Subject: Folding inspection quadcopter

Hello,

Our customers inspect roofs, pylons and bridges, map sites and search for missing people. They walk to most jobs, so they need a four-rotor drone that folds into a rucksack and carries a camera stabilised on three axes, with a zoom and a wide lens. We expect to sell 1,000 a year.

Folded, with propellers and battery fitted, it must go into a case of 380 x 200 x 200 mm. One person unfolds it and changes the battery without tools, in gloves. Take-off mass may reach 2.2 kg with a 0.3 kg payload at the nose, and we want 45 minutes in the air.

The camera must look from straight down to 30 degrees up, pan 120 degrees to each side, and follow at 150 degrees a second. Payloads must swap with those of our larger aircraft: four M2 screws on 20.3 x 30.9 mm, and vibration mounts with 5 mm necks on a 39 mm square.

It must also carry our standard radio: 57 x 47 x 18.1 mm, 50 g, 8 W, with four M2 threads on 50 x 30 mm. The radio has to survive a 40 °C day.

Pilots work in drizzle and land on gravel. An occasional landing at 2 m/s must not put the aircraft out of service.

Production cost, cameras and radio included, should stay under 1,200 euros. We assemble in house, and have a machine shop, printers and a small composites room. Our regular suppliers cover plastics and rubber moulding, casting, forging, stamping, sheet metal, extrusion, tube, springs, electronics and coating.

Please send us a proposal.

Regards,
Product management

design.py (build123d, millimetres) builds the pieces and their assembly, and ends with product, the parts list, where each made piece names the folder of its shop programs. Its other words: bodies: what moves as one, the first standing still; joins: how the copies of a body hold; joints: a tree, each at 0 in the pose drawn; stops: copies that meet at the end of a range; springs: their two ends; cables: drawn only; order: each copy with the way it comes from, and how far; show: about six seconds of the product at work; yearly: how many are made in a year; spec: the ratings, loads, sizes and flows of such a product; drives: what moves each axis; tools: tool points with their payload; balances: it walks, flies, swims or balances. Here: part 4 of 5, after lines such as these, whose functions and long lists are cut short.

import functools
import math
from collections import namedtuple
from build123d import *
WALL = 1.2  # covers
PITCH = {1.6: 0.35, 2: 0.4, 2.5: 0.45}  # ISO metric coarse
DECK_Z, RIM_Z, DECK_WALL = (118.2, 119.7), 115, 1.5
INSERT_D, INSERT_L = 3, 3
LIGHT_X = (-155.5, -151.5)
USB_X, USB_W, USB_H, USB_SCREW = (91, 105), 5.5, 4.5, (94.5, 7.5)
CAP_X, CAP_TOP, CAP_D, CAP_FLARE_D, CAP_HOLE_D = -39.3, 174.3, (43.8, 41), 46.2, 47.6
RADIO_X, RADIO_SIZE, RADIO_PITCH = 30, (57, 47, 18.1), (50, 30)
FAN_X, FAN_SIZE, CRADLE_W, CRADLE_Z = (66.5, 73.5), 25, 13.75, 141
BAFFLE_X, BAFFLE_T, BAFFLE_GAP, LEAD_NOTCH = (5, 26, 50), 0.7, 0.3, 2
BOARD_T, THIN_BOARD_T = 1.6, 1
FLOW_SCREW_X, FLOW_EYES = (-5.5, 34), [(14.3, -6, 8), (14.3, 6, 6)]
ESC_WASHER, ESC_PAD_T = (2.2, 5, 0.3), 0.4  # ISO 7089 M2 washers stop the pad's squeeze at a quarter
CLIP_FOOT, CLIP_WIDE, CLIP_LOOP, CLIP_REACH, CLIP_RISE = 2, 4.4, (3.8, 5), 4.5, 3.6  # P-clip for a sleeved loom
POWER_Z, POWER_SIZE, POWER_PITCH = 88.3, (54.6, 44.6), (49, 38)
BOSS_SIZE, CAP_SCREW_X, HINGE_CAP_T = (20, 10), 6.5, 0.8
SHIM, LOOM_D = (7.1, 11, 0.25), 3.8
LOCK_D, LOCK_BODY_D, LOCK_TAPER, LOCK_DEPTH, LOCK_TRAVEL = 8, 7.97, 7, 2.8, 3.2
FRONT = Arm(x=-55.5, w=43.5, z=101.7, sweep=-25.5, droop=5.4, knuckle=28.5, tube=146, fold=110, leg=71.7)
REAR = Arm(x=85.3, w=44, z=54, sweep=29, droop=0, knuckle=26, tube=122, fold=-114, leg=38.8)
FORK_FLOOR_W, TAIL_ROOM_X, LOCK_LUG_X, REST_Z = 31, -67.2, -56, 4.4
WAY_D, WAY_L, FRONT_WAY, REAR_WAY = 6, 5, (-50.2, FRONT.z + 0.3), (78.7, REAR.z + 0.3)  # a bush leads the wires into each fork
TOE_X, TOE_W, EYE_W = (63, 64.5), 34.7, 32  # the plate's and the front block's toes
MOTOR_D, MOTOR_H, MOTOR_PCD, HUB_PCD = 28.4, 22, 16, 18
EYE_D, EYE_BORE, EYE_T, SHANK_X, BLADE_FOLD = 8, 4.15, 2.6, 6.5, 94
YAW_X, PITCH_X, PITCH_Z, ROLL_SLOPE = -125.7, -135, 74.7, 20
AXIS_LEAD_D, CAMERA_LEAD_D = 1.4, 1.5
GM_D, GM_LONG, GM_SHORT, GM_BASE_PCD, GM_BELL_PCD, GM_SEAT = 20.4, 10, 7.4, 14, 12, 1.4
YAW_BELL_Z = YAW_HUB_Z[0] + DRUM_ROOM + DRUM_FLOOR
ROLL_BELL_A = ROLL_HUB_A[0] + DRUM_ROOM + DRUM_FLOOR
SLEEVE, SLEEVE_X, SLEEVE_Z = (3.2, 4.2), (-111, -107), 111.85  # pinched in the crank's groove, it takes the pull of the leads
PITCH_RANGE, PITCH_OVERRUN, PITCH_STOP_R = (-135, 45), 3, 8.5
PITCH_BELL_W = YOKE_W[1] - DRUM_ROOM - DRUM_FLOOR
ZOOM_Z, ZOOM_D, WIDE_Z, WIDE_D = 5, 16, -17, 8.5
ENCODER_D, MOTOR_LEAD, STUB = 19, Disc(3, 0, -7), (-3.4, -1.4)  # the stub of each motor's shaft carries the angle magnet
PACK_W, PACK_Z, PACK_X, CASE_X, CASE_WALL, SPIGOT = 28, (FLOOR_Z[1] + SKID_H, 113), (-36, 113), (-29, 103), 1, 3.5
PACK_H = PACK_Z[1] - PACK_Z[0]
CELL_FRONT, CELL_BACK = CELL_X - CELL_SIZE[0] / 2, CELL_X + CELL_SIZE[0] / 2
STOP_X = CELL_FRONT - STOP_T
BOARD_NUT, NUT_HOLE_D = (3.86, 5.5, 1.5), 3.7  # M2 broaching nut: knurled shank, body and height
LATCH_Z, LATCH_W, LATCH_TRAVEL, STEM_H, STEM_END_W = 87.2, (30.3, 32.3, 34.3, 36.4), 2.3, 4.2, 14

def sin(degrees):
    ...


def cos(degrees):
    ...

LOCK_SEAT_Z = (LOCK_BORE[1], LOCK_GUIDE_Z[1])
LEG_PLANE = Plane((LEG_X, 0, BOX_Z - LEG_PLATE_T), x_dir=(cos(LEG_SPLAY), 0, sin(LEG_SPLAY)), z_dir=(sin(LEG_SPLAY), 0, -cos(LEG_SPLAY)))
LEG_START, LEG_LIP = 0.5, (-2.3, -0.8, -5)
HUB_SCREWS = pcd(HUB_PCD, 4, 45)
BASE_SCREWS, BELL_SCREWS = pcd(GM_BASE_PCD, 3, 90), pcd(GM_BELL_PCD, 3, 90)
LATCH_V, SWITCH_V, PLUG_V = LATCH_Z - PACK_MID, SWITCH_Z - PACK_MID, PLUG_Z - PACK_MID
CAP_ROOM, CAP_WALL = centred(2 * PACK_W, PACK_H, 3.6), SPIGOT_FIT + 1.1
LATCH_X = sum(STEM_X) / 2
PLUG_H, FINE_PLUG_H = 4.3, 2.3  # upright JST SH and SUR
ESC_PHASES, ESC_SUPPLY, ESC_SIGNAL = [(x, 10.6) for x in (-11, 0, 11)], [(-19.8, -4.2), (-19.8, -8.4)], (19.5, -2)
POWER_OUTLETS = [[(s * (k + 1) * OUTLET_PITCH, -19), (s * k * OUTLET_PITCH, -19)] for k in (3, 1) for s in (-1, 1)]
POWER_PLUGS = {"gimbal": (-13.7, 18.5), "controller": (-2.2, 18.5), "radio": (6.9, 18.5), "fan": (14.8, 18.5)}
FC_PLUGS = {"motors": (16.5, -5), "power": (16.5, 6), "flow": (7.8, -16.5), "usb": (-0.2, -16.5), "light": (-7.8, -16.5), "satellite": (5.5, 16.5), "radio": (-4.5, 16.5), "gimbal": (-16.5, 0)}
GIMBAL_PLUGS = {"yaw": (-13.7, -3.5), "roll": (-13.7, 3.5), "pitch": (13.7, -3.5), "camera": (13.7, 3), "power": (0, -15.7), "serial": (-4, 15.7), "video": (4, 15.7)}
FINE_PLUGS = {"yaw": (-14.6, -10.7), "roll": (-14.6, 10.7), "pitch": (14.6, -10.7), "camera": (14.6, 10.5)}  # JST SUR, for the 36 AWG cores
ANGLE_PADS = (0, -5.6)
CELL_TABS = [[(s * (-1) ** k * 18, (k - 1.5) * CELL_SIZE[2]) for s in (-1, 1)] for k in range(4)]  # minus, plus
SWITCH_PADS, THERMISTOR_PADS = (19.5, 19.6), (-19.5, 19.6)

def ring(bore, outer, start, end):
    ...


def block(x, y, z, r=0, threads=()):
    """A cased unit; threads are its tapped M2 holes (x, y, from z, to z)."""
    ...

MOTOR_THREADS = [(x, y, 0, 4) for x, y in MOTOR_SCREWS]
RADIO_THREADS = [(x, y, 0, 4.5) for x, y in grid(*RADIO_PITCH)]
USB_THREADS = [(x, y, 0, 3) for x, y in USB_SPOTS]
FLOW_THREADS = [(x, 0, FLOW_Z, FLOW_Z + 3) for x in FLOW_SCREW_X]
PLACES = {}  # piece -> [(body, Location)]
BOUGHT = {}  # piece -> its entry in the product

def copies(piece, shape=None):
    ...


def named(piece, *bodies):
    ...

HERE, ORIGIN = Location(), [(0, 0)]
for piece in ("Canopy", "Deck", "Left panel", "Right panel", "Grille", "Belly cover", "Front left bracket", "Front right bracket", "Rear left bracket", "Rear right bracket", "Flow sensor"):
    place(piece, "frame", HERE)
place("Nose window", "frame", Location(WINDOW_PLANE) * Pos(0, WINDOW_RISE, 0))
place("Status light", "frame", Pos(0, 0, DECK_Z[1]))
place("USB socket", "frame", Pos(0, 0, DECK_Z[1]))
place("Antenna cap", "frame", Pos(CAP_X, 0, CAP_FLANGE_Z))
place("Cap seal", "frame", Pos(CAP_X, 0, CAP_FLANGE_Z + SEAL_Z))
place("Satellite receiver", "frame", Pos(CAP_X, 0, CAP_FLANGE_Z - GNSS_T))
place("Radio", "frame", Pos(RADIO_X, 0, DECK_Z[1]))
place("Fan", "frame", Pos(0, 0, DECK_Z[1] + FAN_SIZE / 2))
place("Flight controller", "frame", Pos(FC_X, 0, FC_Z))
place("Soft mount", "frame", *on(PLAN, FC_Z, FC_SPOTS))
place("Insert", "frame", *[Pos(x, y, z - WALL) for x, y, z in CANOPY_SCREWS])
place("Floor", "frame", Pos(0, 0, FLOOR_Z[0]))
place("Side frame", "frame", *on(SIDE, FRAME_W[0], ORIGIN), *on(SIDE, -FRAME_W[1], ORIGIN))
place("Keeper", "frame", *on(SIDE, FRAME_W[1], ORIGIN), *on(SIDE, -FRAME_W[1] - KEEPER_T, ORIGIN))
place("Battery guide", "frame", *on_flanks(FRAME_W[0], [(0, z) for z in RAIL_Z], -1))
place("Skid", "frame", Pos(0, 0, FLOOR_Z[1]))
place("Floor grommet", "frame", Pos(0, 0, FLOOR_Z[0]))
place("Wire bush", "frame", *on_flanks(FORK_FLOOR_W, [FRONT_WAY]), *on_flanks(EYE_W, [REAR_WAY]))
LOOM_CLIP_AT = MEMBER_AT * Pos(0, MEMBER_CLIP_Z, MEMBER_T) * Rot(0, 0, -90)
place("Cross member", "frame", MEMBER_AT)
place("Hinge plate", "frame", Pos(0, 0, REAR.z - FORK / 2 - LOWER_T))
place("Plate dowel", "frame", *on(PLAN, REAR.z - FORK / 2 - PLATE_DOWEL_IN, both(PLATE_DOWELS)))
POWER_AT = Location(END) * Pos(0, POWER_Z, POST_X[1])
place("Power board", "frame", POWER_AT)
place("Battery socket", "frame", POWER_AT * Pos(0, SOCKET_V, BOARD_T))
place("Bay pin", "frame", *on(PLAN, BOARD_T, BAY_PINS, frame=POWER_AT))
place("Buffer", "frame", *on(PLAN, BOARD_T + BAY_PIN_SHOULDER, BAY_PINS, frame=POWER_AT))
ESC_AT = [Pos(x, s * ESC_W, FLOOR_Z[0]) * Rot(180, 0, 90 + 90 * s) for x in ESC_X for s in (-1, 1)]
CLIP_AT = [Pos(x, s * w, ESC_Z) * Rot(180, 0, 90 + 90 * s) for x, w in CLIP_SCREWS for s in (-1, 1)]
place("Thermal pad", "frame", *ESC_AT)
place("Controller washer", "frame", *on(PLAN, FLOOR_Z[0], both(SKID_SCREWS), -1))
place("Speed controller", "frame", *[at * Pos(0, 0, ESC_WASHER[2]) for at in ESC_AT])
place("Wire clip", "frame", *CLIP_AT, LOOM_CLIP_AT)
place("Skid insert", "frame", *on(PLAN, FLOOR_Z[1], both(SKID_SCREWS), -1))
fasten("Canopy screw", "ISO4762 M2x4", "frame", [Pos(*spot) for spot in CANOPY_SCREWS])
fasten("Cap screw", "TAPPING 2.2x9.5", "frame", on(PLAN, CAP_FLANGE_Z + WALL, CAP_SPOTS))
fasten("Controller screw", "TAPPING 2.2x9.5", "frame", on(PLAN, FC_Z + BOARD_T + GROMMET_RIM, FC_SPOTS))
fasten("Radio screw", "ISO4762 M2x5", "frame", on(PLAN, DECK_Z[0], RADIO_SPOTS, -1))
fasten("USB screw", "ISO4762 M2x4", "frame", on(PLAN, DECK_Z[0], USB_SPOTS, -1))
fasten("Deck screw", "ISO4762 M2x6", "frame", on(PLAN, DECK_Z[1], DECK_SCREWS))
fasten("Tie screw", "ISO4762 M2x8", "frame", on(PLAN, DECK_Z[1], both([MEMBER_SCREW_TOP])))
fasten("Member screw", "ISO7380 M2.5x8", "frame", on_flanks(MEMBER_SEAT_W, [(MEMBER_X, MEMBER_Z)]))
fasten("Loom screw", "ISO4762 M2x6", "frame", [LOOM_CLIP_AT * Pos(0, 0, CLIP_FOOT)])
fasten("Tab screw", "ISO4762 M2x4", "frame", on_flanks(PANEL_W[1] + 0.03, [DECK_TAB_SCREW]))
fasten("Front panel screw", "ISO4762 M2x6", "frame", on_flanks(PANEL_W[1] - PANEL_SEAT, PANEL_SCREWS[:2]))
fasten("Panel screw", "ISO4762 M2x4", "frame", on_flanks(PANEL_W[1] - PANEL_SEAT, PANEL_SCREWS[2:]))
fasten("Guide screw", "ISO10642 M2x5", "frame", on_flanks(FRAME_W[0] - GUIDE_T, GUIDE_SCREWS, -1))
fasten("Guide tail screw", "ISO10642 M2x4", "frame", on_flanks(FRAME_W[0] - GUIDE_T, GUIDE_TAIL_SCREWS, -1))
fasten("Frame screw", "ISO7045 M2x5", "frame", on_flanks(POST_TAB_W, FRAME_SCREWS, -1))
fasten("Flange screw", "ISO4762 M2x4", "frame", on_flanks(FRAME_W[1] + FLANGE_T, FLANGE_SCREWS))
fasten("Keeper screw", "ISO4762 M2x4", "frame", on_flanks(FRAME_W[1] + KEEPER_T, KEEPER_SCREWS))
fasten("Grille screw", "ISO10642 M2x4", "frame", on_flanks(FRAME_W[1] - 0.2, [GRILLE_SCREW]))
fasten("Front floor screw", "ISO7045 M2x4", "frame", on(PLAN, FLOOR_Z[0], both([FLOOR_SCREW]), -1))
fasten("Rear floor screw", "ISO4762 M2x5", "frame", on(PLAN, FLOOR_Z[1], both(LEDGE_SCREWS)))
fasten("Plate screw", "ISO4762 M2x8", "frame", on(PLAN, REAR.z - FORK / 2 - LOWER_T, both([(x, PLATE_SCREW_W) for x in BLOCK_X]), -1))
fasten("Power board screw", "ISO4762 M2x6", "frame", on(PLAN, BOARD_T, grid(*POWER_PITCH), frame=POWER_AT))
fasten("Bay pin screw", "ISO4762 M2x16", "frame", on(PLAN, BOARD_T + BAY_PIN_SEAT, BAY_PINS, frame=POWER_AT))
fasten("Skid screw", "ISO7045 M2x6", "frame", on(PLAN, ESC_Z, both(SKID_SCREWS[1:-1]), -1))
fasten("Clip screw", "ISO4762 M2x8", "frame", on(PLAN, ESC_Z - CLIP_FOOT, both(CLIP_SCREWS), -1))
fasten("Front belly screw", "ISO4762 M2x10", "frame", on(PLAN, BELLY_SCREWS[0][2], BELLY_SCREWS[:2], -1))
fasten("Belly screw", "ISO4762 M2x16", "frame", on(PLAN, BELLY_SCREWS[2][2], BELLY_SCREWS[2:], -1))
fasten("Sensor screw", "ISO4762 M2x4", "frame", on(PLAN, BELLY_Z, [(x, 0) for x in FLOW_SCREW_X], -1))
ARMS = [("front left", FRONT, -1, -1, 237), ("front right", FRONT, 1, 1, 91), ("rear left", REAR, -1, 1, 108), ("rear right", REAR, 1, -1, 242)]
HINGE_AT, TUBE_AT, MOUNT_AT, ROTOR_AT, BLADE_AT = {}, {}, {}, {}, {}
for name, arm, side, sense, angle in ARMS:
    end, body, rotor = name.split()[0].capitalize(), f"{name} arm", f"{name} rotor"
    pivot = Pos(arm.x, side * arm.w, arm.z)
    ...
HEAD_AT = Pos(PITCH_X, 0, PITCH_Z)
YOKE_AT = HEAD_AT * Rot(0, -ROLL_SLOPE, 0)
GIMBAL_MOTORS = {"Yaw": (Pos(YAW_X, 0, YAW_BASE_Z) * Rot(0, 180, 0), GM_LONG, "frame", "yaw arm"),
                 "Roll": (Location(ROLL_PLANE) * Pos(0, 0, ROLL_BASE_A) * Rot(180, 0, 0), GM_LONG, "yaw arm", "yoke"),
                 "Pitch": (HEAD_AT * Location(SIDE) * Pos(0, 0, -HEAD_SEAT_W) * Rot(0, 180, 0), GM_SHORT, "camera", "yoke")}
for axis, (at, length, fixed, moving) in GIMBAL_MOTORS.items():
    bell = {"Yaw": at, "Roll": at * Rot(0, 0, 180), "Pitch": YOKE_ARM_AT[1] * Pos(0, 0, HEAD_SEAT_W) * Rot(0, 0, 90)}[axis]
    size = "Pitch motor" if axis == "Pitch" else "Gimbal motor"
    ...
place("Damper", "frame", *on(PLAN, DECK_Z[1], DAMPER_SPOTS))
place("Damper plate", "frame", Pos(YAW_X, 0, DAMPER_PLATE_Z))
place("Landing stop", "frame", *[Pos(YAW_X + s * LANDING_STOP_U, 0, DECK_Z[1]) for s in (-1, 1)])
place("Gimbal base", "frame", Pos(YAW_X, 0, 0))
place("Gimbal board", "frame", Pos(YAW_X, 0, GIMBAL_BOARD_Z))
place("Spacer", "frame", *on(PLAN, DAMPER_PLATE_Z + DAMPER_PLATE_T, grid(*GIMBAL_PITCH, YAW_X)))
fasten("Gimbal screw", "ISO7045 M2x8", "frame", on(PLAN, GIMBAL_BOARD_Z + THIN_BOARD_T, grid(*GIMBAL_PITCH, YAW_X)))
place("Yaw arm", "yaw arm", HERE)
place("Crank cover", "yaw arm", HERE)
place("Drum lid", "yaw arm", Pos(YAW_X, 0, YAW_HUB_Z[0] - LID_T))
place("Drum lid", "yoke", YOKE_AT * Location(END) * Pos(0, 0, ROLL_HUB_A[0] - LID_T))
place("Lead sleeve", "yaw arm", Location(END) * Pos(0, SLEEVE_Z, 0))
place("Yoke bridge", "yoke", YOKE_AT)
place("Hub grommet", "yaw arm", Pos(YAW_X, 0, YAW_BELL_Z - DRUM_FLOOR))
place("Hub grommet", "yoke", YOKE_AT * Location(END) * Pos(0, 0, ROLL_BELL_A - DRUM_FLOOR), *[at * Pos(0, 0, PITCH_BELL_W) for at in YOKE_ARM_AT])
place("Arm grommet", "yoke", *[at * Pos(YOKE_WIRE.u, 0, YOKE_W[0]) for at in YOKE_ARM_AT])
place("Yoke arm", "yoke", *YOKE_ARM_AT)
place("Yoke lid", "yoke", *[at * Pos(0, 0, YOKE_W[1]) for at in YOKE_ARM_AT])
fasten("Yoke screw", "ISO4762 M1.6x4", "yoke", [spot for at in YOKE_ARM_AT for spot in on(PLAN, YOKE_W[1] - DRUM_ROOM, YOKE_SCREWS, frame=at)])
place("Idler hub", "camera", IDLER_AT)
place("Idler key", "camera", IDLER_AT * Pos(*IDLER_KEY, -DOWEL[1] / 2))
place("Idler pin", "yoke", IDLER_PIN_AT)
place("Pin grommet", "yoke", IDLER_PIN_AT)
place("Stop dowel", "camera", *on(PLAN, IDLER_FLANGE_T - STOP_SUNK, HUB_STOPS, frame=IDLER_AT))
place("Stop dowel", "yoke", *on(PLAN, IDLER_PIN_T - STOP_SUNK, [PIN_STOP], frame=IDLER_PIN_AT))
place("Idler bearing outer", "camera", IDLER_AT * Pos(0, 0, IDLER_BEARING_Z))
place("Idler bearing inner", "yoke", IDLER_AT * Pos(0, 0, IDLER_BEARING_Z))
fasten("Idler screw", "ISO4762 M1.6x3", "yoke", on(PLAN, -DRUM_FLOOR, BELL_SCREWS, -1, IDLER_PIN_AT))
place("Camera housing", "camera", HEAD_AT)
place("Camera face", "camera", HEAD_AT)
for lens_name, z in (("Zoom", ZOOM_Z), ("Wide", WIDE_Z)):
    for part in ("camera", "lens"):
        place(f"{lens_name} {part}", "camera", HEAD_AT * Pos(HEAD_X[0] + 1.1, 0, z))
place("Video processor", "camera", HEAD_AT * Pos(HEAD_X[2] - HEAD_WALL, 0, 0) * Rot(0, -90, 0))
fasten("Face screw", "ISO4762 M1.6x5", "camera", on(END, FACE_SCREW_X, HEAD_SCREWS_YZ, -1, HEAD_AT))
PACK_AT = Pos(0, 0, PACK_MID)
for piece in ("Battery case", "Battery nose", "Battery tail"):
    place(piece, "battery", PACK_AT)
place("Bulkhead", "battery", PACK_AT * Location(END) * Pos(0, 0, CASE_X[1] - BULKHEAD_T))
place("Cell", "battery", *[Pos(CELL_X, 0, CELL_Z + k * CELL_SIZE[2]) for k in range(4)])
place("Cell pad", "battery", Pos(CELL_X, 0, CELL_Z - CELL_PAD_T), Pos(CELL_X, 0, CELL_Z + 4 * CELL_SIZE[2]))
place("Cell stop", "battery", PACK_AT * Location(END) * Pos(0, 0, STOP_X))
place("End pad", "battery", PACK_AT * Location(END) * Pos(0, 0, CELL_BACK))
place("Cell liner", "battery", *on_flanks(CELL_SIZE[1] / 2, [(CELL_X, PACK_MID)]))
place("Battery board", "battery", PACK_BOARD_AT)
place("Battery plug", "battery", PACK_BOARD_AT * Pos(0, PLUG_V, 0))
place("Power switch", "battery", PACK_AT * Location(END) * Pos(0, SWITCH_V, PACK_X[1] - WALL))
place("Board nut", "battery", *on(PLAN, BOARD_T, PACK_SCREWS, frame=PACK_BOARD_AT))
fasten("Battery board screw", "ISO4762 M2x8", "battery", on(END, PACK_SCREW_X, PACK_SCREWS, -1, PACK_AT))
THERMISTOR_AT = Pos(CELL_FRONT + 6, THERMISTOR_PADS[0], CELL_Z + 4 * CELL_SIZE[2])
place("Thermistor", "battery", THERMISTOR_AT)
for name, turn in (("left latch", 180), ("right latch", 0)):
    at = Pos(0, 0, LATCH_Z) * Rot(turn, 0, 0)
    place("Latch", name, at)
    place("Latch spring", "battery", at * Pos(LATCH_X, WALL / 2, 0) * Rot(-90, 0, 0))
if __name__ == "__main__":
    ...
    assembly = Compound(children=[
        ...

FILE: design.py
        *copies("Status light", block(LIGHT_X, (-13, 13), (0, 3), 0.5)),  # Status light
        *copies("Insert", ring(2, INSERT_D, -INSERT_L, 0)),  # Insert
        *copies("Skid insert", ring(2, INSERT_D, -INSERT_L, 0)),  # Skid insert
        *copies("Canopy screw"),  # Canopy screw
        *copies("Cap screw"),  # Cap screw
        *copies("Controller screw"),  # Controller screw
        *copies("Radio screw"),  # Radio screw
        *copies("USB screw"),  # USB screw
        *copies("Deck screw"),  # Deck screw
        *copies("Tie screw"),  # Tie screw
        *copies("Member screw"),  # Member screw
        *copies("Loom screw"),  # Loom screw
        *copies("Tab screw"),  # Tab screw
        *copies("Front panel screw"),  # Front panel screw
        *copies("Panel screw"),  # Panel screw
        *copies("Guide screw"),  # Guide screw
        *copies("Guide tail screw"),  # Guide tail screw
        *copies("Frame screw"),  # Frame screw
        *copies("Flange screw"),  # Flange screw
        *copies("Keeper screw"),  # Keeper screw
        *copies("Grille screw"),  # Grille screw
        *copies("Front floor screw"),  # Front floor screw
        *copies("Rear floor screw"),  # Rear floor screw
        *copies("Plate screw"),  # Plate screw
        *copies("Power board screw"),  # Power board screw
        *copies("Bay pin screw"),  # Bay pin screw
        *copies("Skid screw"),  # Skid screw
        *copies("Clip screw"),  # Clip screw
        *copies("Front belly screw"),  # Front belly screw
        *copies("Belly screw"),  # Belly screw
        *copies("Sensor screw"),  # Sensor screw
        *copies("Hinge cap screw"),  # Hinge cap screw
        *copies("Stud screw"),  # Stud screw
        *copies("Leg screw"),  # Leg screw
        *copies("Motor screw"),  # Motor screw
        *copies("Hub screw"),  # Hub screw
        *copies("Blade screw"),  # Blade screw
        *copies("Stator screw"),  # Stator screw
        *copies("Bell screw"),  # Bell screw
        *copies("Gimbal screw"),  # Gimbal screw
        *copies("Yoke screw"),  # Yoke screw
        *copies("Idler screw"),  # Idler screw
        *copies("Face screw"),  # Face screw
        *copies("Battery board screw"),  # Battery board screw
    ])

# ---------------------------------------------------------------- materials and bought units
SLATE, GRAPHITE, CHARCOAL, BLACK = "#42465c paint", "#47474a plastic", "#303032 plastic", "#0e0e0f plastic"
GREY_ANODISED, BLACK_ANODISED = "#3a3a3c anodised aluminium", "#141415 anodised aluminium"
MADE = {
    ("PC-ABS", SLATE): ["Canopy", "Left panel", "Right panel", "Belly cover"],
    ("PC-ABS", BLACK): ["Antenna cap", "Grille", "Battery nose", "Battery tail"],
    ("PC-ABS", CHARCOAL): ["Camera face"],
    ("PC", "#8a8690 plastic"): ["Nose window"],
    ("PC", BLACK): ["Bulkhead"],
    ("PA6-GF30", GRAPHITE): ["Deck"],
    ("PA6-GF30", CHARCOAL): ["Motor mount", "Leg socket"],
    ("PA6-GF30", BLACK): ["Clockwise blade", "Anticlockwise blade"],
    ("acetal (POM)", BLACK): ["Battery guide", "Skid", "Latch"],
    ("phenolic laminate", BLACK): ["Front leg", "Rear leg", "Cell stop"],
    ("aluminium 7075-T6", "#0e0e0f anodised aluminium"): ["Front left tube", "Front right tube", "Rear left tube", "Rear right tube"],
    ("aluminium 7075-T6", BLACK_ANODISED): ["Front left bracket", "Front right bracket", "Rear left bracket", "Rear right bracket", "Hinge plate", "Front knuckle", "Rear knuckle"],
    ("aluminium 6061-T6", BLACK_ANODISED): ["Propeller hub", "Propeller strap", "Side frame", "Keeper", "Hinge cap", "Lock button", "Bay pin", "Damper plate", "Cross member", "Lock bush"],
    ("aluminium 6061-T6", GREY_ANODISED): ["Floor", "Gimbal base", "Yaw arm", "Yoke bridge", "Yoke arm", "Idler hub", "Idler pin"],
    ("aluminium 5052-H32", GREY_ANODISED): ["Crank cover", "Drum lid", "Yoke lid"],
    ("aluminium 6063-T6", BLACK_ANODISED): ["Battery case"],
    ("aluminium A380", "#3a3a3c paint"): ["Camera housing"],
    ("stainless steel 420", "stainless steel"): ["Hinge pin", "Hinge stud", "Lock pin"],
    ("stainless steel 304", "stainless steel"): ["Lock spring", "Latch spring"],
    ("rubber", "#2c2c2e rubber"): ["Foot"],
    ("silicone", "grey rubber"): ["Thermal pad"],
    ("PET", "white plastic"): ["Cell liner"],
    ("foam", "black rubber"): ["Cell pad", "End pad"],
    ("FR4", BLACK): ["Power board"],
    ("FR4", "green plastic"): ["Speed controller", "Flight controller", "Gimbal board", "Angle board", "Battery board"],
}


def threads(d, spots):
    return [{"male": False, "d": d, "pitch": PITCH[d], "from": [x, y, start], "to": [x, y, end]} for x, y, start, end in spots]

def buy(piece, name, finish, grams, **more):
    BOUGHT[piece] = {"bought": name, "finish": finish, "grams": grams, **more}


ROTOR_MOTOR = "brushless outrunner motor 2308, 12N14P, 700 rpm/V, 14.8 V, 16 A"
buy("Motor base", ROTOR_MOTOR, GREY_ANODISED, 4, threads=threads(2.5, MOTOR_THREADS))
buy("Motor stator", ROTOR_MOTOR, "steel", 13)
buy("Motor winding", ROTOR_MOTOR, "copper", 12)
buy("Motor bearing outer", ROTOR_MOTOR, "steel", 0.7)
buy("Motor bearing inner", ROTOR_MOTOR, "steel", 0.3)
buy("Motor shaft", ROTOR_MOTOR, "steel", 2.3)
buy("Motor clip", ROTOR_MOTOR, "steel", 0.06)
buy("Motor magnets", ROTOR_MOTOR, GREY_ANODISED, 14)
buy("Motor bell", ROTOR_MOTOR, GREY_ANODISED, 4.6, threads=threads(2, [(x, y, MOTOR_H, 18.6) for x, y in HUB_SCREWS]))
for size, length, stack in (("Gimbal motor", GM_LONG, 5), ("Pitch motor", GM_SHORT, 2.4)):
    title = f"hollow-shaft brushless gimbal motor {GM_D} x {length}, 4 mm bore, 12N14P, 8 V, 1 A"
    buy(f"{size} base", title, GREY_ANODISED, 1.5, threads=threads(1.6, [(x, y, 0, 1.7) for x, y in BASE_SCREWS]))
    buy(f"{size} stator", title, "steel", round(0.65 * stack, 1))
    buy(f"{size} winding", title, "copper", round(0.6 * stack, 1))
    buy(f"{size} bearing outer", title, "steel", 0.2)
    buy(f"{size} bearing inner", title, "steel", 0.1)
    buy(f"{size} magnets", title, "blackened steel", round(0.8 * stack, 1))
    buy(f"{size} bell", title, GREY_ANODISED, 1.8, threads=threads(1.6, [(x, y, length, length - 1.7) for x, y in BELL_SCREWS]))
buy("Idler bearing outer", "ball bearing MR74, 4 x 7 x 2", "steel", 0.2)
buy("Idler bearing inner", "ball bearing MR74, 4 x 7 x 2", "steel", 0.1)
buy("Angle magnet", "ring magnet 8 x 5 x 2, magnetised across", "nickel", 0.45)
buy("Zoom camera", "zoom camera module, 48 MP, 15.2 to 50 mm, 5 V", BLACK, 38)
buy("Zoom lens", "zoom camera module, 48 MP, 15.2 to 50 mm, 5 V", "black glass", 0.6)
buy("Wide camera", "wide camera module, 48 MP, 4.49 mm, 5 V", BLACK, 6)
buy("Wide lens", "wide camera module, 48 MP, 4.49 mm, 5 V", "black glass", 0.2)
buy("Video processor", "video processor module with inertial sensor, 12 to 18 V, 6 W", "steel", 12)
buy("Cell", "semi-solid lithium pouch cell 3.7 V 12.5 Ah, 3C continuous, 5C for 10 s, 121 x 52.5 x 10.2", "aluminium", 160)
buy("Battery plug", "keyed blade receptacle with floating spring contacts, 2 x 60 A and 4 signals", BLACK, 4)
buy("Battery socket", "keyed blade header, 2 x 60 A and 4 signals", BLACK, 5)
buy("Power switch", "push button with four-LED gauge, 3.3 V", CHARCOAL, 2)
buy("Satellite receiver", "four-system satellite receiver with helix antenna and compass, 5 V", "green plastic", 18)
buy("Radio", "2.4/5.8 GHz video and control radio, 12 to 27 V, 8 W, 57 x 47 x 18.1", BLACK_ANODISED, 50, threads=threads(2, RADIO_THREADS))
buy("Leg antenna", "2.4/5.8 GHz sleeve dipole, 3 dBi", "brass", 1.5)
buy("Flow sensor", "optical flow and time-of-flight module, 5 V", BLACK, 6, threads=threads(2, FLOW_THREADS))
buy("USB socket", "USB Type-C socket module", BLACK, 1.5, threads=threads(2, USB_THREADS))
buy("Status light", "RGB LED bar with driver, 5 V", "white plastic", 0.5)
buy("Soft mount", "silicone grommet M2 for a 4 mm hole", "grey rubber", 0.1, material="silicone")
buy("Wire bush", "nylon snap bush for a 6 mm hole, 5 mm bore", BLACK, 0.08, material="PA6")
buy("Wire clip", "nylon P-clip for 3.8 mm, M2", BLACK, 0.08, material="PA6")
buy("Floor grommet", "EPDM edge grommet strip for 1 mm sheet, 90 long", "black rubber", 0.25, material="rubber EPDM")
buy("Damper", "hollow silicone damper ball for 5 mm holes, 1.5 N/mm", "grey rubber", 0.3, material="silicone")
buy("Lead sleeve", "silicone cable sleeve 3.2 x 4.2 x 4", "black rubber", 0.05, material="silicone")
buy("Hub grommet", "silicone sleeve grommet 4.4 x 5.6 x 1.3", "black rubber", 0.02, material="silicone")
buy("Knuckle grommet", "silicone sleeve grommet 4.2 x 5.2 x 3", "black rubber", 0.03, material="silicone")
buy("Arm grommet", "silicone sleeve grommet 2 x 3 x 4", "black rubber", 0.02, material="silicone")
buy("Pin grommet", "silicone sleeve grommet 1.9 x 2.6 x 9.5", "black rubber", 0.02, material="silicone")
buy("Spacer", "nylon spacer 2.2 x 4 x 3", "white plastic", 0.03, material="PA6")
buy("Thrust washer", "nylon thrust washer 7 x 11 x 0.25", "white plastic", 0.02, material="PA6")
buy("Blade washer", "curved spring washer 4.2 x 7 x 0.15, 0.75 high, 6 N at 0.5", "stainless steel", 0.03, material="stainless spring steel 301", flexible=True)
buy("Buffer", "silicone ring 5.8 x 8.4 x 3, 30 Shore A", "black rubber", 0.1, material="silicone")
buy("Landing stop", "chloroprene rubber block 7 x 24 x 5.8, 30 Shore A", "black rubber", 1.2, material="rubber")
buy("Cap seal", "O-ring 45 x 1.5, EPDM", "black rubber", 0.3, material="rubber EPDM")
buy("Fan", "axial fan 25 x 25 x 7, 5 V 0.5 W, 1.4 l/s", BLACK, 5)
buy("Thermistor", "film thermistor 10k NTC, with leads", "#b8802a plastic", 0.1)
buy("Board nut", "knurled broaching nut M2 for circuit boards", "zinc steel", 0.3, threads=threads(2, [(0, 0, 0.1 - BOARD_T, BOARD_NUT[2])]))
BOUGHT.update({"Dowel": {"bought": "ISO2338 2x3", "finish": "blackened steel"}, "Controller washer": {"bought": "ISO7089 M2"}, "Stud washer": {"bought": "ISO7089 M3", "finish": "blackened steel"},
               **{piece: {"bought": "ISO2338 2x3"} for piece in ("Stop dowel", "Plate dowel", "Idler key")},
               "Insert": {"bought": "INSERT M2x3"}, "Skid insert": {"bought": "INSERT M2x3"}})
PIECES = {piece: {"folder": piece.lower().replace(" ", "_"), "material": material, "finish": finish} for (material, finish), names in MADE.items() for piece in names} | BOUGHT

BODIES = {"frame": []}
for piece, places in PLACES.items():
    for copy, (body, _) in zip(named(piece), places):
        BODIES.setdefault(body, []).append(copy)


# ---------------------------------------------------------------- joints, joins and drives
def spot(at, x=0, y=0, z=0):
    return [round(v, 3) for v in (at * Pos(x, y, z)).position]


def way(at, x=0, y=0, z=1):
    return [round(v, 5) for v in ((at * Pos(x, y, z)).position - at.position).normalized()]


def one(piece, body=None, k=0):
    return named(piece, *[body] * bool(body))[k]


def lying(piece, where):
    return [copy for copy, (_, at) in zip(named(piece), PLACES[piece]) if where(at.position)]


def join(how, host, *guests):
    JOINS.extend([guest, host, how] for guest in guests)


JOINS, JOINTS, STOPS, DRIVES, SPRINGS = [], [], [], [], []
STOW_SPLAY, STOW_AHEAD = {FRONT: -2, REAR: 5}, 183  # folded blades lie along their arm; the rear pairs then swing ahead to let the front arms pass
FRONT_ARMS, REAR_ARMS = ([name for name, arm, *_ in ARMS if arm is end] for end in (FRONT, REAR))


def stowed(names, splay=None, turns=0):
    """The blades of these rotors folded together."""
    pose = {}
    for name, arm, side, sense, angle in ARMS:
        if name in names:
            pose |= {f"{name} rotor": 360 * turns * sense + 90 - angle - (splay or STOW_SPLAY[arm]) * side * math.copysign(1, arm.fold), f"{name} blade 1": 90, f"{name} blade 2": -90}
    return pose


def folded(names, arm):
    return {f"{name} fold": abs(arm.fold) for name in names}


def unlocked(names, lift=LOCK_TRAVEL):
    return {f"{name} lock": lift for name in names}


for n, (name, arm, side, sense, _) in enumerate(ARMS):
    end, body, rotor, fold = name.split()[0].capitalize(), f"{name} arm", f"{name} rotor", f"{name} fold"
    knuckle_copy, bracket, tube, mount = one(f"{end} knuckle", body), one(f"{name.capitalize()} bracket"), one(f"{name.capitalize()} tube"), one("Motor mount", body)
    lock, hinge, travel = f"{name} lock", HINGE_AT[name], abs(arm.fold)
    lock_pin, lock_button, lock_at = one("Lock pin", lock), one("Lock button", lock), PLACES["Lock pin"][n][1]
    JOINTS += [{"name": fold, "type": "hinge", "on": "frame", "moves": body, "at": spot(hinge), "axis": [0, 0, -side * arm.fold / travel], "range": [0, travel], "holds_by": [lock_pin, knuckle_copy],
                "lifted": True,  # the legs swing with the arms, so the aircraft is held while it is folded
                "after": unlocked([name]) | stowed([name]) | (folded(REAR_ARMS, REAR) | stowed(REAR_ARMS, STOW_AHEAD) if arm is FRONT else {})},
               {"name": lock, "type": "slide", "on": "frame", "moves": lock, "at": spot(lock_at), "axis": [0, 0, 1], "range": [0, LOCK_TRAVEL]},
               {"name": rotor, "type": "hinge", "on": body, "moves": rotor, "at": spot(ROTOR_AT[name]), "axis": way(ROTOR_AT[name])}]
    STOPS += [{"joint": fold, "at": at, "between": [knuckle_copy, bracket]} for at in (0, travel)]
    STOPS += [{"joint": lock, "at": 0, "between": [lock_pin, knuckle_copy]},
              {"joint": lock, "at": LOCK_TRAVEL, "between": [lock_button, one("Lock bush", k=n) if arm is FRONT else "Hinge plate-1"]}]
    SPRINGS.append({"copy": one("Lock spring", k=n), "from": [lock, spot(lock_at, z=LOCK_SEAT_Z[0])], "to": ["frame", spot(lock_at, z=LOCK_SEAT_Z[1])]})
    DRIVES.append({"joint": rotor, "by": [one("Motor stator", body), one("Motor magnets", rotor)], "rated": 0.1, "peak": 0.2, "speed": 42000})
    for k in (1, 2):
        blade = f"{name} blade {k}"
        JOINTS.append({"name": blade, "type": "hinge", "on": rotor, "moves": blade, "at": spot(BLADE_AT[name, k]), "axis": way(ROTOR_AT[name]), "range": [-BLADE_FOLD, BLADE_FOLD],
                       "holds_by": [one("Blade washer", rotor, k - 1), BODIES[blade][0]]})
        STOPS += [{"joint": blade, "at": at, "between": [BODIES[blade][0], one("Propeller hub", rotor)]} for at in (-BLADE_FOLD, BLADE_FOLD)]
    join("glue", tube, knuckle_copy, mount)
    join("glue", knuckle_copy, one("Dowel", body), one("Knuckle grommet", body), *named("Thrust washer", body))
    join("glue", lock_pin, lock_button)
    join("glue", bracket, *([one("Lock bush", k=n)] if arm is FRONT else lying("Plate dowel", lambda p: p.Y * side > 0)))
    join("snap", bracket, one("Wire bush", k=n))
    join("glue", mount, one("Dowel", body, 1))
    join("glue", one(f"{end} leg", body), one("Leg socket", body), *named("Leg antenna", body))
    join("press", one(f"{end} leg", body), one("Foot", body))  # stretched over the tube

JOINTS += [{"name": "yaw", "type": "hinge", "on": "frame", "moves": "yaw arm", "at": [YAW_X, 0, YAW_BELL_Z], "axis": [0, 0, 1], "range": [-135, 135]},
           {"name": "roll", "type": "hinge", "on": "yaw arm", "moves": "yoke", "at": spot(YOKE_AT, ROLL_BELL_A), "axis": way(YOKE_AT, 1, 0, 0), "range": [-45, 45]},
           {"name": "pitch", "type": "hinge", "on": "yoke", "moves": "camera", "at": spot(HEAD_AT), "axis": [0, 1, 0], "range": list(PITCH_RANGE)},
           {"name": "battery", "type": "slide", "on": "frame", "moves": "battery", "at": spot(PACK_AT), "axis": [1, 0, 0], "range": [0, PACK_X[1] - PACK_X[0]], "comes_out": True,
            "after": {"left latch": LATCH_TRAVEL, "right latch": LATCH_TRAVEL}, "holds_by": ["Latch-1", "Keeper-1"]}]
DRIVES += [{"joint": "yaw", "by": ["Gimbal motor stator-1", "Gimbal motor magnets-1"], "rated": 0.015, "peak": 0.035, "speed": 180},
           {"joint": "roll", "by": ["Gimbal motor stator-2", "Gimbal motor magnets-2"], "rated": 0.015, "peak": 0.035, "speed": 180},
           {"joint": "pitch", "by": ["Pitch motor stator-1", "Pitch motor magnets-1"], "rated": 0.007, "peak": 0.016, "speed": 180}]
for k, (name, side) in enumerate((("left latch", -1), ("right latch", 1))):
    JOINTS.append({"name": name, "type": "slide", "on": "battery", "moves": name, "at": [LATCH_X, side * PACK_W, LATCH_Z], "axis": [0, -side, 0], "range": [0, LATCH_TRAVEL]})
    STOPS += [{"joint": name, "at": at, "between": [one("Latch", name), "Battery tail-1"]} for at in (0, LATCH_TRAVEL)]
    SPRINGS.append({"copy": one("Latch spring", k=k), "from": ["battery", [LATCH_X, side * WALL / 2, LATCH_Z]], "to": [name, [LATCH_X, side * STEM_END_W, LATCH_Z]]})

join("press", "Deck-1", *named("Insert"))  # knurled inserts, set with heat here and in the skid
join("press", "Skid-1", *named("Skid insert"))
for pin, buffer in zip(named("Bay pin"), named("Buffer")):
    join("press", pin, buffer)  # stretched over the pin
join("snap", "Floor-1", "Floor grommet-1")
join("glue", "Deck-1", "Status light-1", "Fan-1", *named("Landing stop"))
join("glue", "Canopy-1", "Nose window-1")
join("press", "Antenna cap-1", "Cap seal-1")  # stretched over the cap
for ball in named("Damper"):
    join("snap", ball, "Deck-1", "Damper plate-1")
join("solder", "Power board-1", "Battery socket-1")
join("glue", "Yaw arm-1", "Crank cover-1", "Drum lid-1")  # all the gimbal's lids sit on transfer tape and peel off for service
join("glue", "Yoke bridge-1", "Drum lid-2", "Hub grommet-2")
join("glue", "Yoke arm-1", "Arm grommet-1", "Hub grommet-3")
join("glue", "Yoke arm-2", "Arm grommet-2", "Hub grommet-4")
join("glue", "Yaw arm-1", "Lead sleeve-1", "Hub grommet-1")
for arm_copy, lid in zip(named("Yoke arm"), named("Yoke lid")):
    join("glue", arm_copy, lid)
for bell, magnet in zip(named("Gimbal motor bell") + named("Pitch motor bell"), named("Angle magnet")):
    join("glue", bell, magnet)
join("glue", "Idler hub-1", "Camera housing-1", "Idler bearing outer-1", "Idler key-1", *named("Stop dowel", "camera"))
join("glue", "Idler pin-1", "Idler bearing inner-1", "Pin grommet-1", *named("Stop dowel", "yoke"))
join("glue", "Camera face-1", "Zoom camera-1", "Wide camera-1")
join("glue", "Camera housing-1", "Video processor-1")
join("glue", "Battery case-1", "Battery nose-1", "Battery tail-1", *named("Cell pad"))  # the pack is sealed, and is changed as a whole
STACK = ["Cell pad-1", *named("Cell"), "Cell pad-2"]
for lower, upper in zip(STACK, STACK[1:]):
    join("glue", lower, upper)
join("glue", "Cell-1", *named("Cell liner"), "Cell stop-1", "End pad-1")
join("glue", "Battery tail-1", "Bulkhead-1", "Power switch-1")
join("solder", "Battery board-1", "Battery plug-1")
join("press", "Battery board-1", *named("Board nut"))
join("glue", "Cell-4", "Thermistor-1")

# ---------------------------------------------------------------- cables, all
# A lead of several cores is drawn as one cable
# Rails
#   14.8 V, 37.5 A sustained and 52 A for 10 s at full thrust: four cells -> tabs -> battery board (two 30 A fuses side by side, shunt, charge and discharge switches) -> blade plug -> power board.
#     Both boards carry 55 A. The pack trips only at 70 A; the flight controller reads its current over CAN, and its voltage also from the power board, and eases the throttle to keep to these limits.
#     A pair of 18 AWG leads runs to each speed controller (4 A in hover, 12.5 A at full thrust).
#     The switches lie in the minus line, so up to 16.8 V stand between the two grounds while they are open: both CAN transceivers work over 25 V of offset, and bear 60 V.
#     The bus is bare at the blades while the pack is out: battery board and flight controller each have a TVS array at its connector, which stands off 24 V either way.
#     Three branches have a fuse each: the 5 V converter 2 A (0.4 A drawn), the radio 1.5 A (0.6 A), and the gimbal 3 A (12 W, 2.7 A peak, on three 1 A contacts a pole), which fuses its camera again at 0.75 A.
#   5 V, 1 A of 2: converter on the power board -> flight controller -> satellite receiver, flow sensor and status light; the fan (0.1 A) behind a resettable fuse; 3.3 V on each board for its chips.
#   8 V, 0.7 A (3 A peak): converter on the gimbal board, with a choke for 4.9 A -> its three bridges.
# Leads between boards run pin to pin. No lead fits a socket whose supply would harm it; on the flight controller pin 1 is 5 V or empty, and pin 2 ground, on all but the throttle plug.
# Drives and sensors
#   Rotors: a 20 A speed controller each, which measures its current and limits the motor to 16 A (0.2 N m takes 15 A); three 20 AWG phase wires through the arm, sensorless;
#     the throttle comes from the flight controller's timers. As is usual on aircraft, phase and supply wires are soldered.
#   Yaw, roll, pitch: a bridge each on the gimbal board, and a lead each to the axis's angle board: three 32 AWG phases, and four 36 AWG cores for the sensor's supply and I2C.
#   Cameras -> video processor -> camera lead (two 30 AWG cores for power, six 36 AWG for Ethernet and serial) -> gimbal board -> Ethernet to the radio -> coax to the antennas in the front legs.
#     The gimbal's leads are loose bundles of PTFE wire. They are threaded upward before the lids go on, and then get their plug housings: JST SH for the 30 and 32 AWG cores, JST SUR for the 36 AWG.
#   Satellite receiver, compass, flow sensor, radio and gimbal: serial ports of the flight controller; the pilot's SBUS line through an inverter. The thermistor on the top cell: the pack's monitor.
# Starting and stopping: the battery's button wakes its monitor from the first cell; pressed again, it opens the discharge switches and cuts every drive. There are no brakes.
CABLES = []


def via(body, at, *points):
    return [(body, Vector(spot(at, *p))) for p in points]


def fixed(*points):
    return via("frame", HERE, *points)


def headings(route):
    legs = [(b - a).normalized() for (_, a), (_, b) in zip(route, route[1:])]
    return [(a + b).normalized() for a, b in zip([legs[0], *legs], [*legs, legs[-1]])]


def cable(d, colour, route):
    CABLES.append({"d": d, "finish": f"{colour} plastic", "through": [[body, [round(v, 2) for v in p], [round(v, 3) for v in t]] for (body, p), t in zip(route, headings(route))]})


def strand(route, r, angle):
    """A wire that runs beside the route, at r from it."""
    normal, beside_it = Vector(0, 0, 1).cross(route[-1][1] - route[0][1]), []
    for (body, p), t in zip(route, headings(route)):
        normal = (normal - t * normal.dot(t)).normalized()
        beside_it.append((body, p + (normal * cos(angle) + t.cross(normal) * sin(angle)) * r))
    return beside_it


def landing(body, at, pad_at, level, toward, rise=4):
    """The last bend of a lead, which comes from toward and ends square on a board."""
    end, up = Vector(spot(at, *pad_at, level)), Vector(way(at))
    aside = Vector(toward) - end
    aside = (aside - up * aside.dot(up)).normalized()
    return [(body, end + up * (rise * sin(a)) + aside * (rise * (1 - cos(a)))) for a in (90, 45, 8, 0)]


def lead(d, colour, start, route, end):
    """A lead between two boards: start and end are (place, pad, level, bend radius)."""
    cable(d, colour, landing("frame", *start[:3], route[0][1], start[3])[::-1] + route + landing("frame", *end[:3], route[-1][1], end[3]))


FC_AT, GIMBAL_BOARD_AT, RADIO_FACE = PLACES["Flight controller"][0][1], PLACES["Gimbal board"][0][1], RADIO_X - RADIO_SIZE[0] / 2
ESC_OF = {name: at * Pos(0, 0, ESC_WASHER[2]) for (name, *_), at in zip(ARMS, ESC_AT)}


def from_controller(plug, route):
    return landing("frame", FC_AT, FC_PLUGS[plug], BOARD_T + PLUG_H, route[0][1], 3.6)[::-1] + route


def at_gimbal(plug, toward):
    return landing("frame", GIMBAL_BOARD_AT, GIMBAL_PLUGS[plug], THIN_BOARD_T + PLUG_H, toward, 3)


def gimbal_lead(plug, d, route):
    """A lead into the gimbal; its fine cores branch off to a plug of their own."""
    cable(d, "black", at_gimbal(plug, route[0][1])[::-1] + route)
    cable(0.8, "black", landing("frame", GIMBAL_BOARD_AT, FINE_PLUGS[plug], THIN_BOARD_T + FINE_PLUG_H, route[0][1], 2.6)[::-1] + route[:2])


def from_power(plug):
    y, z = POWER_PLUGS[plug]
    return fixed((-41.7, y, POWER_Z + z + 3), (-41.7, y, 116), (-41.7, y, 120))


def past_the_baffles(s):
    """Along the foot of the radio and of the fan's cradle."""
    radio_w, fan_w = RADIO_SIZE[1] / 2 + LEAD_NOTCH / 2, CRADLE_W + LEAD_NOTCH / 2
    return fixed(*[(x, s * w, DECK_Z[1] + 0.8) for x, w in ((-4, radio_w), *[(x, radio_w) for x in BAFFLE_X], (56, radio_w), (60.5, radio_w - 2.5), (63, fan_w + 2), (67, fan_w), (74, fan_w))])


# The throttle and flow sensor leads share a braided sleeve, which runs down in front of the power board, out of the battery's way
LOOM = fixed((-51, -CLIP_REACH, 123)) + via("frame", LOOM_CLIP_AT, *[(x, -CLIP_REACH, CLIP_RISE) for x in (-8, -2.6, 2.6)])
LOOM += fixed((-49, -2.5, 93), (-48.7, 0, 84), (-48.6, 0, 71), (-47.4, 0, 65.5), (-45.4, 0, 60.5), (-43, 0, 56.4))
SIGNALS = [strand(LOOM, 1, 72 * k) for k in range(5)]
cable(LOOM_D, "black", LOOM)

for k, (name, arm, s, *_) in enumerate(ARMS):
    body, esc, outer = f"{name} arm", ESC_OF[name], s * math.copysign(1, arm.fold)
    (way_x, way_z), mouth_w = (FRONT_WAY, FORK_FLOOR_W) if arm is FRONT else (REAR_WAY, EYE_W)
    motor_end = via(body, MOUNT_AT[name], (-10.2, 0, 11.7), (-10.2, 0, 5.2), (-11.8, 0, 1.6), (-16, 0, 0), (-22, 0, 0))
    # A braided sleeve covers the wires from inside the tube, across the hinge and through the floor, to the clip
    hinge = via(body, TUBE_AT[name], (arm.tube / 2, 0, 0), (6, 0, 0)) + via(body, HINGE_AT[name], (13, 0, 0), (8, 0.3 * outer, 0)) + via("frame", HINGE_AT[name], (-7.6, 0.9 * outer, 0.1))
    hinge += fixed((way_x, s * mouth_w, way_z), (way_x, s * (mouth_w - WAY_L - 1), way_z))
    if arm is FRONT:
        inside = fixed((-49.6, s * 19.4, 100), (-48.9, s * 16.7, 93.5), (-48.7, s * 16.5, 83), (-48.7, s * 16.4, 72), (-47.6, s * 15.3, 66), (-45, s * 14, 60.6), (-41.5, s * 15.2, 56.2), (-37.5, s * 18.6, 55))
    else:
        inside = fixed((76.4, s * 20.4, 54.3), (71, s * 18.1, 54.4), (66, s * 18.2, 54.6))
    inside += sorted(via("frame", CLIP_AT[k], *[(x, -CLIP_REACH, CLIP_RISE) for x in (-2.6, 2.6)]), key=lambda point: (point[1] - inside[-1][1]).length)
    route = motor_end + hinge + inside
    cable(LOOM_D, "black", hinge[1:] + inside)
    pads = sorted(ESC_PHASES, key=lambda p: (Vector(spot(esc, *p)) - route[-1][1]).length)
    for pad_at, wire in zip(pads, sorted((strand(route, 0.85, angle) for angle in (0, 120, 240)), key=lambda w: w[-1][1].Z)):
        cable(1.4, "black", wire + landing("frame", esc, pad_at, BOARD_T, wire[-1][1], 4.4))
    if arm is FRONT:
        down_leg = via(body, MOUNT_AT[name] * Location(LEG_PLANE), (0, 0, LEG_START + 6), (0, 0, -3)) + via(body, MOUNT_AT[name], (-11, 0, -2.6))
        over = fixed((-49.4, s * 19, 104.8), (-47.8, s * 16, 111), (-43.5, s * 16, 115), (-39.4, s * 15.4, 120), (-34, s * 14.5, 124), (-6, s * 18, 125), (RADIO_FACE, s * 18, 125))
        cable(1.1, "grey", down_leg + strand(route, 1.3, 180)[len(motor_end) - 2:-len(inside)] + over)
    for outlet, pad_at, colour in zip(POWER_OUTLETS[k], ESC_SUPPLY, ("red", "black")):
        y = outlet[0] * 0.85
        lead(1.5, colour, (POWER_AT, outlet, BOARD_T, 4.5), fixed((-39.3, y, 58), (-38, y, 53.5), *[(-30, y, 51.2 - 1.7 * (k > 1))] * (k > 0), *[(0, y, 49.5)] * (k > 1)), (esc, pad_at, BOARD_T, 4.5))
    down = fixed((-54, s - CLIP_REACH, 131)) + SIGNALS[k] + fixed((-38, s, 51.8), (-30, s * 10, 48), *[(-22, s * 14.5, 47.4)] * (k != 1), *[(5, s * 15, 48)] * (k > 1))
    cable(1, "white", from_controller("motors", down) + landing("frame", esc, ESC_SIGNAL, BOARD_T + PLUG_H, down[-1][1], 3.4))

cable(1.2, "black", from_controller("power", fixed((-52, 4, 132), (-44, -1, 127)) + from_power("controller")[::-1]))
cable(1.2, "red", from_power("radio") + fixed((-39, 7.5, 125), (-30, 9, 127.5), (RADIO_FACE, 9, 128)))
cable(1, "red", from_power("fan") + fixed((-40, 17, 124), (-33, 23, 124), (-22, 24.4, 122)) + past_the_baffles(1) + fixed((78.5, 13.6, 120.8), (78.5, 10.4, 121.3), (FAN_X[1], 9.5, 121.5)))
route = from_power("gimbal") + fixed((-43.5, -16, 124.4), (-50, -22.4, 126), (-62, -23.8, 127.5), (-85, -23, 134), (-112, -20, 139.6))
cable(2.2, "red", route + at_gimbal("power", route[-1][1]))
route = from_controller("gimbal", fixed((-104, 3, 138.5), (-114, 11, 140.6)))
cable(1, "black", route + at_gimbal("serial", route[-1][1]))
route = fixed((RADIO_FACE, 0, 130), (-12, 8, 130), (-38, 21.5, 130), (-58, 24, 131), (-85, 22, 138), (-112, 19, 140))
cable(1, "blue", route + at_gimbal("video", route[-1][1]))
cable(1.2, "black", from_controller("satellite", fixed((-62, 11, 133), (-55, 8, 133.6), (CAP_X - 12, 6, 136))))
cable(1.2, "black", from_controller("radio", fixed((-68, 10, 136), (-58, 11, 132), (-30, 14, 131), (RADIO_FACE, 14, 132))))
cable(1.2, "black", from_controller("usb", fixed((-62, -24, 132), (-44, -24.8, 129), (-22, -24.8, 123)) + past_the_baffles(-1) + fixed((80, -11, 121), (86, -1.5, 122), (USB_X[0], 0, 122))))
cable(1, "black", from_controller("light", fixed((-100, -26.5, 131), (-140, -27, 129), (-151, -24, 126.5), (-153.5, -18, 122.5), (-153.5, -13, 121.2))))
cable(1, "black", from_controller("flow", fixed((-60, -11, 133), (-53, -6, 129)) + SIGNALS[-1] + fixed((-38, 0, 51), (-26, 0, 46), (-14, 0, 44.8), (FLOW_SCREW_X[0] - 3, 0, 44.7))))

# Gimbal: through the hollow shafts, the crank's groove and both yoke arms
ANGLE_AT = [at for _, at in PLACES["Angle board"]]


def round_the_edge(y):
    """From above the gimbal board to below it, so that the plugs can follow the gimbal out."""
    return via("frame", Pos(YAW_X, y, 0), (17.3, 0, 139.8), (20.6, 0, 136.5), (20.6, 0, 133.3), (17.3, 0, 130))


def through_the_yoke(s):
    """From the roll shaft to the pitch axis; s is -1 on the left."""
    plan = [(41.5, 0.85), (39.2, 1.2), (38.25, 3.2), (38.3, 11), (36.4, 15.4), (29.2, 22.2), (24, 23), (19, 22), (16.2, 22.9), (15.5, 25), (15.4, 27.7), (14.7, 29.1), (12.6, 29.7), (10, 29.7), (4, 29.7), (0.7, 28.8), (0, 26.5)]
    return via("yoke", YOKE_AT, *[(a, s * w, 0) for a, w in plan])


route = via("frame", Pos(YAW_X, 0, 0), (12, -11, 139.8)) + round_the_edge(-11) + via("frame", Pos(YAW_X, 0, 0), (9, -7.6, 130), (3.2, -6.2, 129.8), (0.2, -5.6, 126.8)) + via("frame", ANGLE_AT[0], (*ANGLE_PADS, THIN_BOARD_T))
gimbal_lead("yaw", AXIS_LEAD_D, route)
for plug, d, (u, y), edge in (("roll", AXIS_LEAD_D, (0.9, 0), 10.5), ("pitch", AXIS_LEAD_D, (-0.45, 0.8), -5.8), ("camera", CAMERA_LEAD_D, (-0.45, -0.8), 5.2)):
    shaft = via("frame", Pos(YAW_X, edge, 0), *[(12, 0, 139.8)] * (plug == "roll")) + round_the_edge(edge)[plug != "roll":]
    shaft += via("frame", Pos(YAW_X, y, 0), (9, edge / 2, 130), (u + 3.6, edge / 6, 129.9), (u + 0.9, edge / 24, 128.6), (u, 0, 126), (u, 0, 123))
    crank = via("yaw arm", Pos(YAW_X, y, 0), (u, 0, 113), (u + 0.4, 0, 110.8), (u + 2.6, 0, 109.85), (7.4, 0, 109.85), (11, 0, 110.9), *[(x - YAW_X, 0, SLEEVE_Z - u * 0.85) for x in SLEEVE_X], (29.5, 0, 110.9))
    if plug == "roll":
        end = via("yaw arm", YOKE_AT, (52.6, y, 15), (53.7, y, 10.5), (53.8, y, 7.2)) + via("yaw arm", ANGLE_AT[1], (*ANGLE_PADS, THIN_BOARD_T))
    else:
        end = via("yaw arm", YOKE_AT, (53.6, y, 15), (54.9, y, 10.5), (55.1, y, 5), (55, y, 1.6), (53.2, y, 0)) + through_the_yoke(math.copysign(1, y))
    if plug == "pitch":
        end += via("camera", HEAD_AT, (0, 20, 0), (0, 16.2, 0), (0, 13.6, -1.2), (0, 12.8, -3.4), (0, 14.6, -5.4)) + via("camera", ANGLE_AT[2], (*ANGLE_PADS, THIN_BOARD_T))
    if plug == "camera":
        end += via("camera", HEAD_AT, (0, -20, 0), (0, -17.8, 0), (1, -15.4, 0), (3.5, -14.4, 0), (17, -15.5, 0), (20.5, -14.8, 0), (21.4, -12.5, 0))
    gimbal_lead(plug, d, shaft + crank + end)
for at, _, body, _ in GIMBAL_MOTORS.values():
    cable(1.2, "black", via(body, at, (MOTOR_LEAD.u, MOTOR_LEAD.v, -GM_SEAT), (MOTOR_LEAD.u, MOTOR_LEAD.v, 0)))
# The cameras' flexes are long enough to be plugged in with the face held out in front, and fold back beside the modules
cable(0.4, "orange", via("camera", HEAD_AT, (15.9, 0, 0), (17.4, 0, -2), (17, 0, -6), (14, 0, -7), (-10, 0, -7), (-11.3, 0, -8.2), (-10, 0, -9.4), (14, 0, -9), (19.2, 0, -8)))
cable(0.4, "orange", via("camera", HEAD_AT, (-7.1, 0, WIDE_Z), (-4, 0, WIDE_Z - 1), (-2, 0, -22), (1, 0, -21), (1, 0, -14), (4, 0, -11.5), (19.2, 0, -10.5)))

# Battery: the cells' tabs, and the ribbon to the button
for tabs in CELL_TABS:
    for (y, z), colour in zip(tabs, ("black", "red")):
        cable(2.5, colour, via("battery", PACK_AT, (CELL_FRONT, y, z), (CASE_X[0] + BOARD_T, y, z)))
RIBBON_V = PACK_H / 2 - CAP_WALL - 0.7
cable(0.5, "white", via("battery", PACK_AT, (CASE_X[0] + BOARD_T, *SWITCH_PADS), (-25.6, 19.5, 20.3), (STOP_X, 19.6, 21), (CELL_FRONT, 20, RIBBON_V), (-14, 23, RIBBON_V), (95, 23, RIBBON_V), (CELL_BACK, 23, RIBBON_V), (100.3, 22, 20), (100.7, 12, 17),
                        (100.9, 3, 15.6), (102.5, 0.4, SWITCH_V + 2.5), (PACK_X[1] - WALL - 4.5, 0, SWITCH_V)))
cable(0.5, "white", via("battery", PACK_AT, (CASE_X[0] + BOARD_T, *THERMISTOR_PADS), (STOP_X - 0.5, THERMISTOR_PADS[0], 20.6)) + via("battery", THERMISTOR_AT, (-6, 0, 0.5), (-3, 0, 0.3)))

# ---------------------------------------------------------------- order of assembly
UP, DOWN, FORE, AFT, LEFT, RIGHT = [0, 0, 1], [0, 0, -1], [-1, 0, 0], [1, 0, 0], [0, -1, 0], [0, 1, 0]


def put(what, source=None, travel=30, **more):
    return [{"put": [what] if isinstance(what, str) else what, **({"from": source, "travel": travel} if source else {}), **more}]


def group(title, steps, source=None, travel=30, **more):
    return [{"group": title, "steps": steps}, *put(f"@{title}", source, travel, **more)]


def drive_in(piece, body=None, where=lambda at: True):
    """The screws of one kind, each along its own axis."""
    batches = {}
    for copy, (owner, at) in zip(named(piece), PLACES[piece]):
        if body in (None, owner) and where(at.position):
            batches.setdefault(tuple(way(at)), []).append(copy)
    length = float(BOUGHT[piece]["bought"].split("x")[-1])
    return [step for source, batch in batches.items() for step in put(batch, list(source), length + 1)]


def motor(size, fixed, moving):
    """Every part of one bought motor."""
    still, turning = ("base", "stator", "winding", "bearing outer"), ("bearing inner", "magnets", "bell", *("shaft", "clip") * (size == "Motor"))
    return [copy for parts, body in ((still, fixed), (turning, moving)) for part in parts for copy in named(f"{size} {part}", body)]


def arm_steps(name):
    end, body, tube, mount = name.split()[0].capitalize(), f"{name} arm", TUBE_AT[name], MOUNT_AT[name]
    leg, under = way(mount * Location(LEG_PLANE)), way(mount, 0, 0, -1)
    leg_steps = put(one("Leg socket", body)) + put(one(f"{end} leg", body), leg, 20) + (put(named("Leg antenna", body), leg, 80) if end == "Front" else []) + put(one("Foot", body), leg, 15)
    return (put(one(f"{end} knuckle", body)) + put(one("Knuckle grommet", body), way(HINGE_AT[name], 1, 0, 0), 20) + put(one(f"{name.capitalize()} tube"), way(tube, 1, 0, 0), 20) + put(one("Dowel", body), way(tube, 0, 0, -1), 5)
            + put(one("Motor mount", body), way(tube, 1, 0, 0), 20) + put(one("Dowel", body, 1), under, 5)
            + put(motor("Motor", body, f"{name} rotor"), way(mount), 10) + drive_in("Motor screw", body)
            + group(f"{name} leg", leg_steps, under, 10) + drive_in("Leg screw", body)
            + put(one("Thrust washer", body), DOWN, 3) + put(one("Thrust washer", body, 1), UP, 3))


def at_hinge(name):
    return lambda p: math.dist((p.X, p.Y), spot(HINGE_AT[name])[:2]) < BOSS_SIZE[0]


def lock_steps(name):
    return put(lying("Lock spring", at_hinge(name)), DOWN, 20) + put(lying("Lock pin", at_hinge(name)), DOWN, 15)


def bracket_steps(name, outward):
    """A front bracket gets its lock later, since the cross member's screw lies behind it."""
    steps = put(one(f"{name.capitalize()} bracket")) + put(lying("Wire bush", at_hinge(name)), outward, 30)
    return steps if name in FRONT_ARMS else steps + lock_steps(name) + put(lying("Plate dowel", lambda p: p.Y * outward[1] > 0), DOWN, 5)


def pin_steps(name):
    """The arm's loom lies aside while the stud passes it."""
    here = at_hinge(name)
    return (put(lying("Hinge stud", here), UP, 25) + put(lying("Hinge pin", here), UP, 12) + put(lying("Hinge cap", here), UP, 3) + drive_in("Hinge cap screw", where=here)
            + put(lying("Stud washer", here), DOWN, 3) + drive_in("Stud screw", where=here) + put(lying("Lock button", here), DOWN, 3))


def side_steps(hand, s):
    here, outward = (lambda p: p.Y * s > 0), [0, s, 0]
    return (put(lying("Side frame", here)) + put(lying("Battery guide", here), [0, -s, 0], 5) + drive_in("Guide screw", where=here) + drive_in("Guide tail screw", where=here)
            + put(lying("Keeper", here), outward, 5) + drive_in("Keeper screw", where=here)
            + group(f"rear {hand} bracket", bracket_steps(f"rear {hand}", outward), DOWN, 20) + drive_in("Flange screw", where=here)
            + group(f"front {hand} bracket", bracket_steps(f"front {hand}", outward), FORE, 15) + drive_in("Frame screw", where=here))


def front_arm_steps(name, outward):
    return (lock_steps(name) + put(lying("Lock bush", at_hinge(name)), DOWN, 10)
            + group(f"{name} arm", arm_steps(name), outward, 25, aside={one("Lock pin", f"{name} lock"): [0, 0, LOCK_TRAVEL]}) + pin_steps(name))


def propeller_steps(name):
    rotor, up = f"{name} rotor", way(ROTOR_AT[name])
    return (put(one("Propeller hub", rotor), up, 5) + drive_in("Hub screw", rotor) + put([BODIES[f"{name} blade {k}"][0] for k in (1, 2)], up, 8)
            + put(named("Blade washer", rotor), up, 3) + put(one("Propeller strap", rotor), up, 3) + drive_in("Blade screw", rotor))


def stator_steps(axis, k):
    """A gimbal motor in its seat, with the magnet and board that read its angle."""
    at, _, fixed, moving = GIMBAL_MOTORS[axis]
    behind = way(at, 0, 0, -1)
    return (put(motor("Pitch motor" if axis == "Pitch" else "Gimbal motor", fixed, moving), way(at), 15) + put(one("Angle magnet", k=k), behind, 6)
            + put(one("Angle board", k=k), behind, 45 if axis == "Pitch" else 10) + drive_in("Stator screw", fixed))


def gimbal_steps():
    ahead, behind = way(YOKE_AT, -1, 0, 0), way(YOKE_AT, 1, 0, 0)
    optics = put("Camera face-1") + put(["Zoom camera-1", "Zoom lens-1"], AFT, 10) + put(["Wide camera-1", "Wide lens-1"], AFT, 10)
    idler = put("Idler hub-1") + put(["Idler bearing outer-1", "Idler bearing inner-1"], LEFT, 4) + put(named("Stop dowel", "camera"), LEFT, 4)
    left_arm = put("Yoke arm-1") + put("Arm grommet-1", RIGHT, 6) + put("Idler pin-1", RIGHT, 6) + drive_in("Idler screw") + put(named("Stop dowel", "yoke"), RIGHT, 4)
    left_arm += put("Pin grommet-1", RIGHT, 11) + put("Hub grommet-3", LEFT, 4)
    right_arm = put("Yoke arm-2") + put("Arm grommet-2", LEFT, 6) + put("Hub grommet-4", RIGHT, 4)
    head = (put("Camera housing-1") + put("Video processor-1", FORE, 50) + stator_steps("Pitch", 2) + group("idler", idler + put("Idler key-1", LEFT, 7), LEFT, 5)
            + group("right yoke arm", right_arm, RIGHT, 6) + drive_in("Bell screw", where=lambda p: p.Y > PITCH_BELL_W) + group("left yoke arm", left_arm, LEFT, 12))
    crank = (put("Yaw arm-1") + stator_steps("Roll", 1) + put("Lead sleeve-1", UP, 6) + put("Yoke bridge-1", ahead, 10)
             + drive_in("Bell screw", "yoke", lambda p: p.Y < PITCH_BELL_W) + put("Hub grommet-2", ahead, 4))
    opened = (put("Gimbal base-1") + stator_steps("Yaw", 0) + group("crank", crank, DOWN, 10) + drive_in("Bell screw", "yaw arm") + put("Hub grommet-1", DOWN, 4)
              + group("head", head, ahead, 20) + drive_in("Yoke screw"))
    # The leads are threaded now, from the open head upward; then the optics go in and the lids close the way
    return (opened + group("optics", optics, FORE, 45) + drive_in("Face screw") + put("Yoke lid-1", LEFT, 3) + put("Yoke lid-2", RIGHT, 3)
            + put("Drum lid-2", path=[[2 * v for v in ahead], [30 * v for v in way(YOKE_AT, 0, 0, -1)]]) + put("Crank cover-1", behind, 10) + put("Drum lid-1", DOWN, 3))

def deck_steps():
    controller = put("Flight controller-1") + put(named("Soft mount"), UP, 5)
    return (put("Deck-1") + put(named("Insert"), UP, 5) + put("Radio-1", UP, 5) + drive_in("Radio screw") + put("USB socket-1", UP, 5) + drive_in("USB screw") + put("Status light-1", UP, 5) + put("Fan-1", UP, 25)
            + put(named("Landing stop"), UP, 6) + put(named("Damper"), UP, 6) + put("Damper plate-1", UP, 5) + group("controller", controller, UP, 5) + drive_in("Controller screw"))
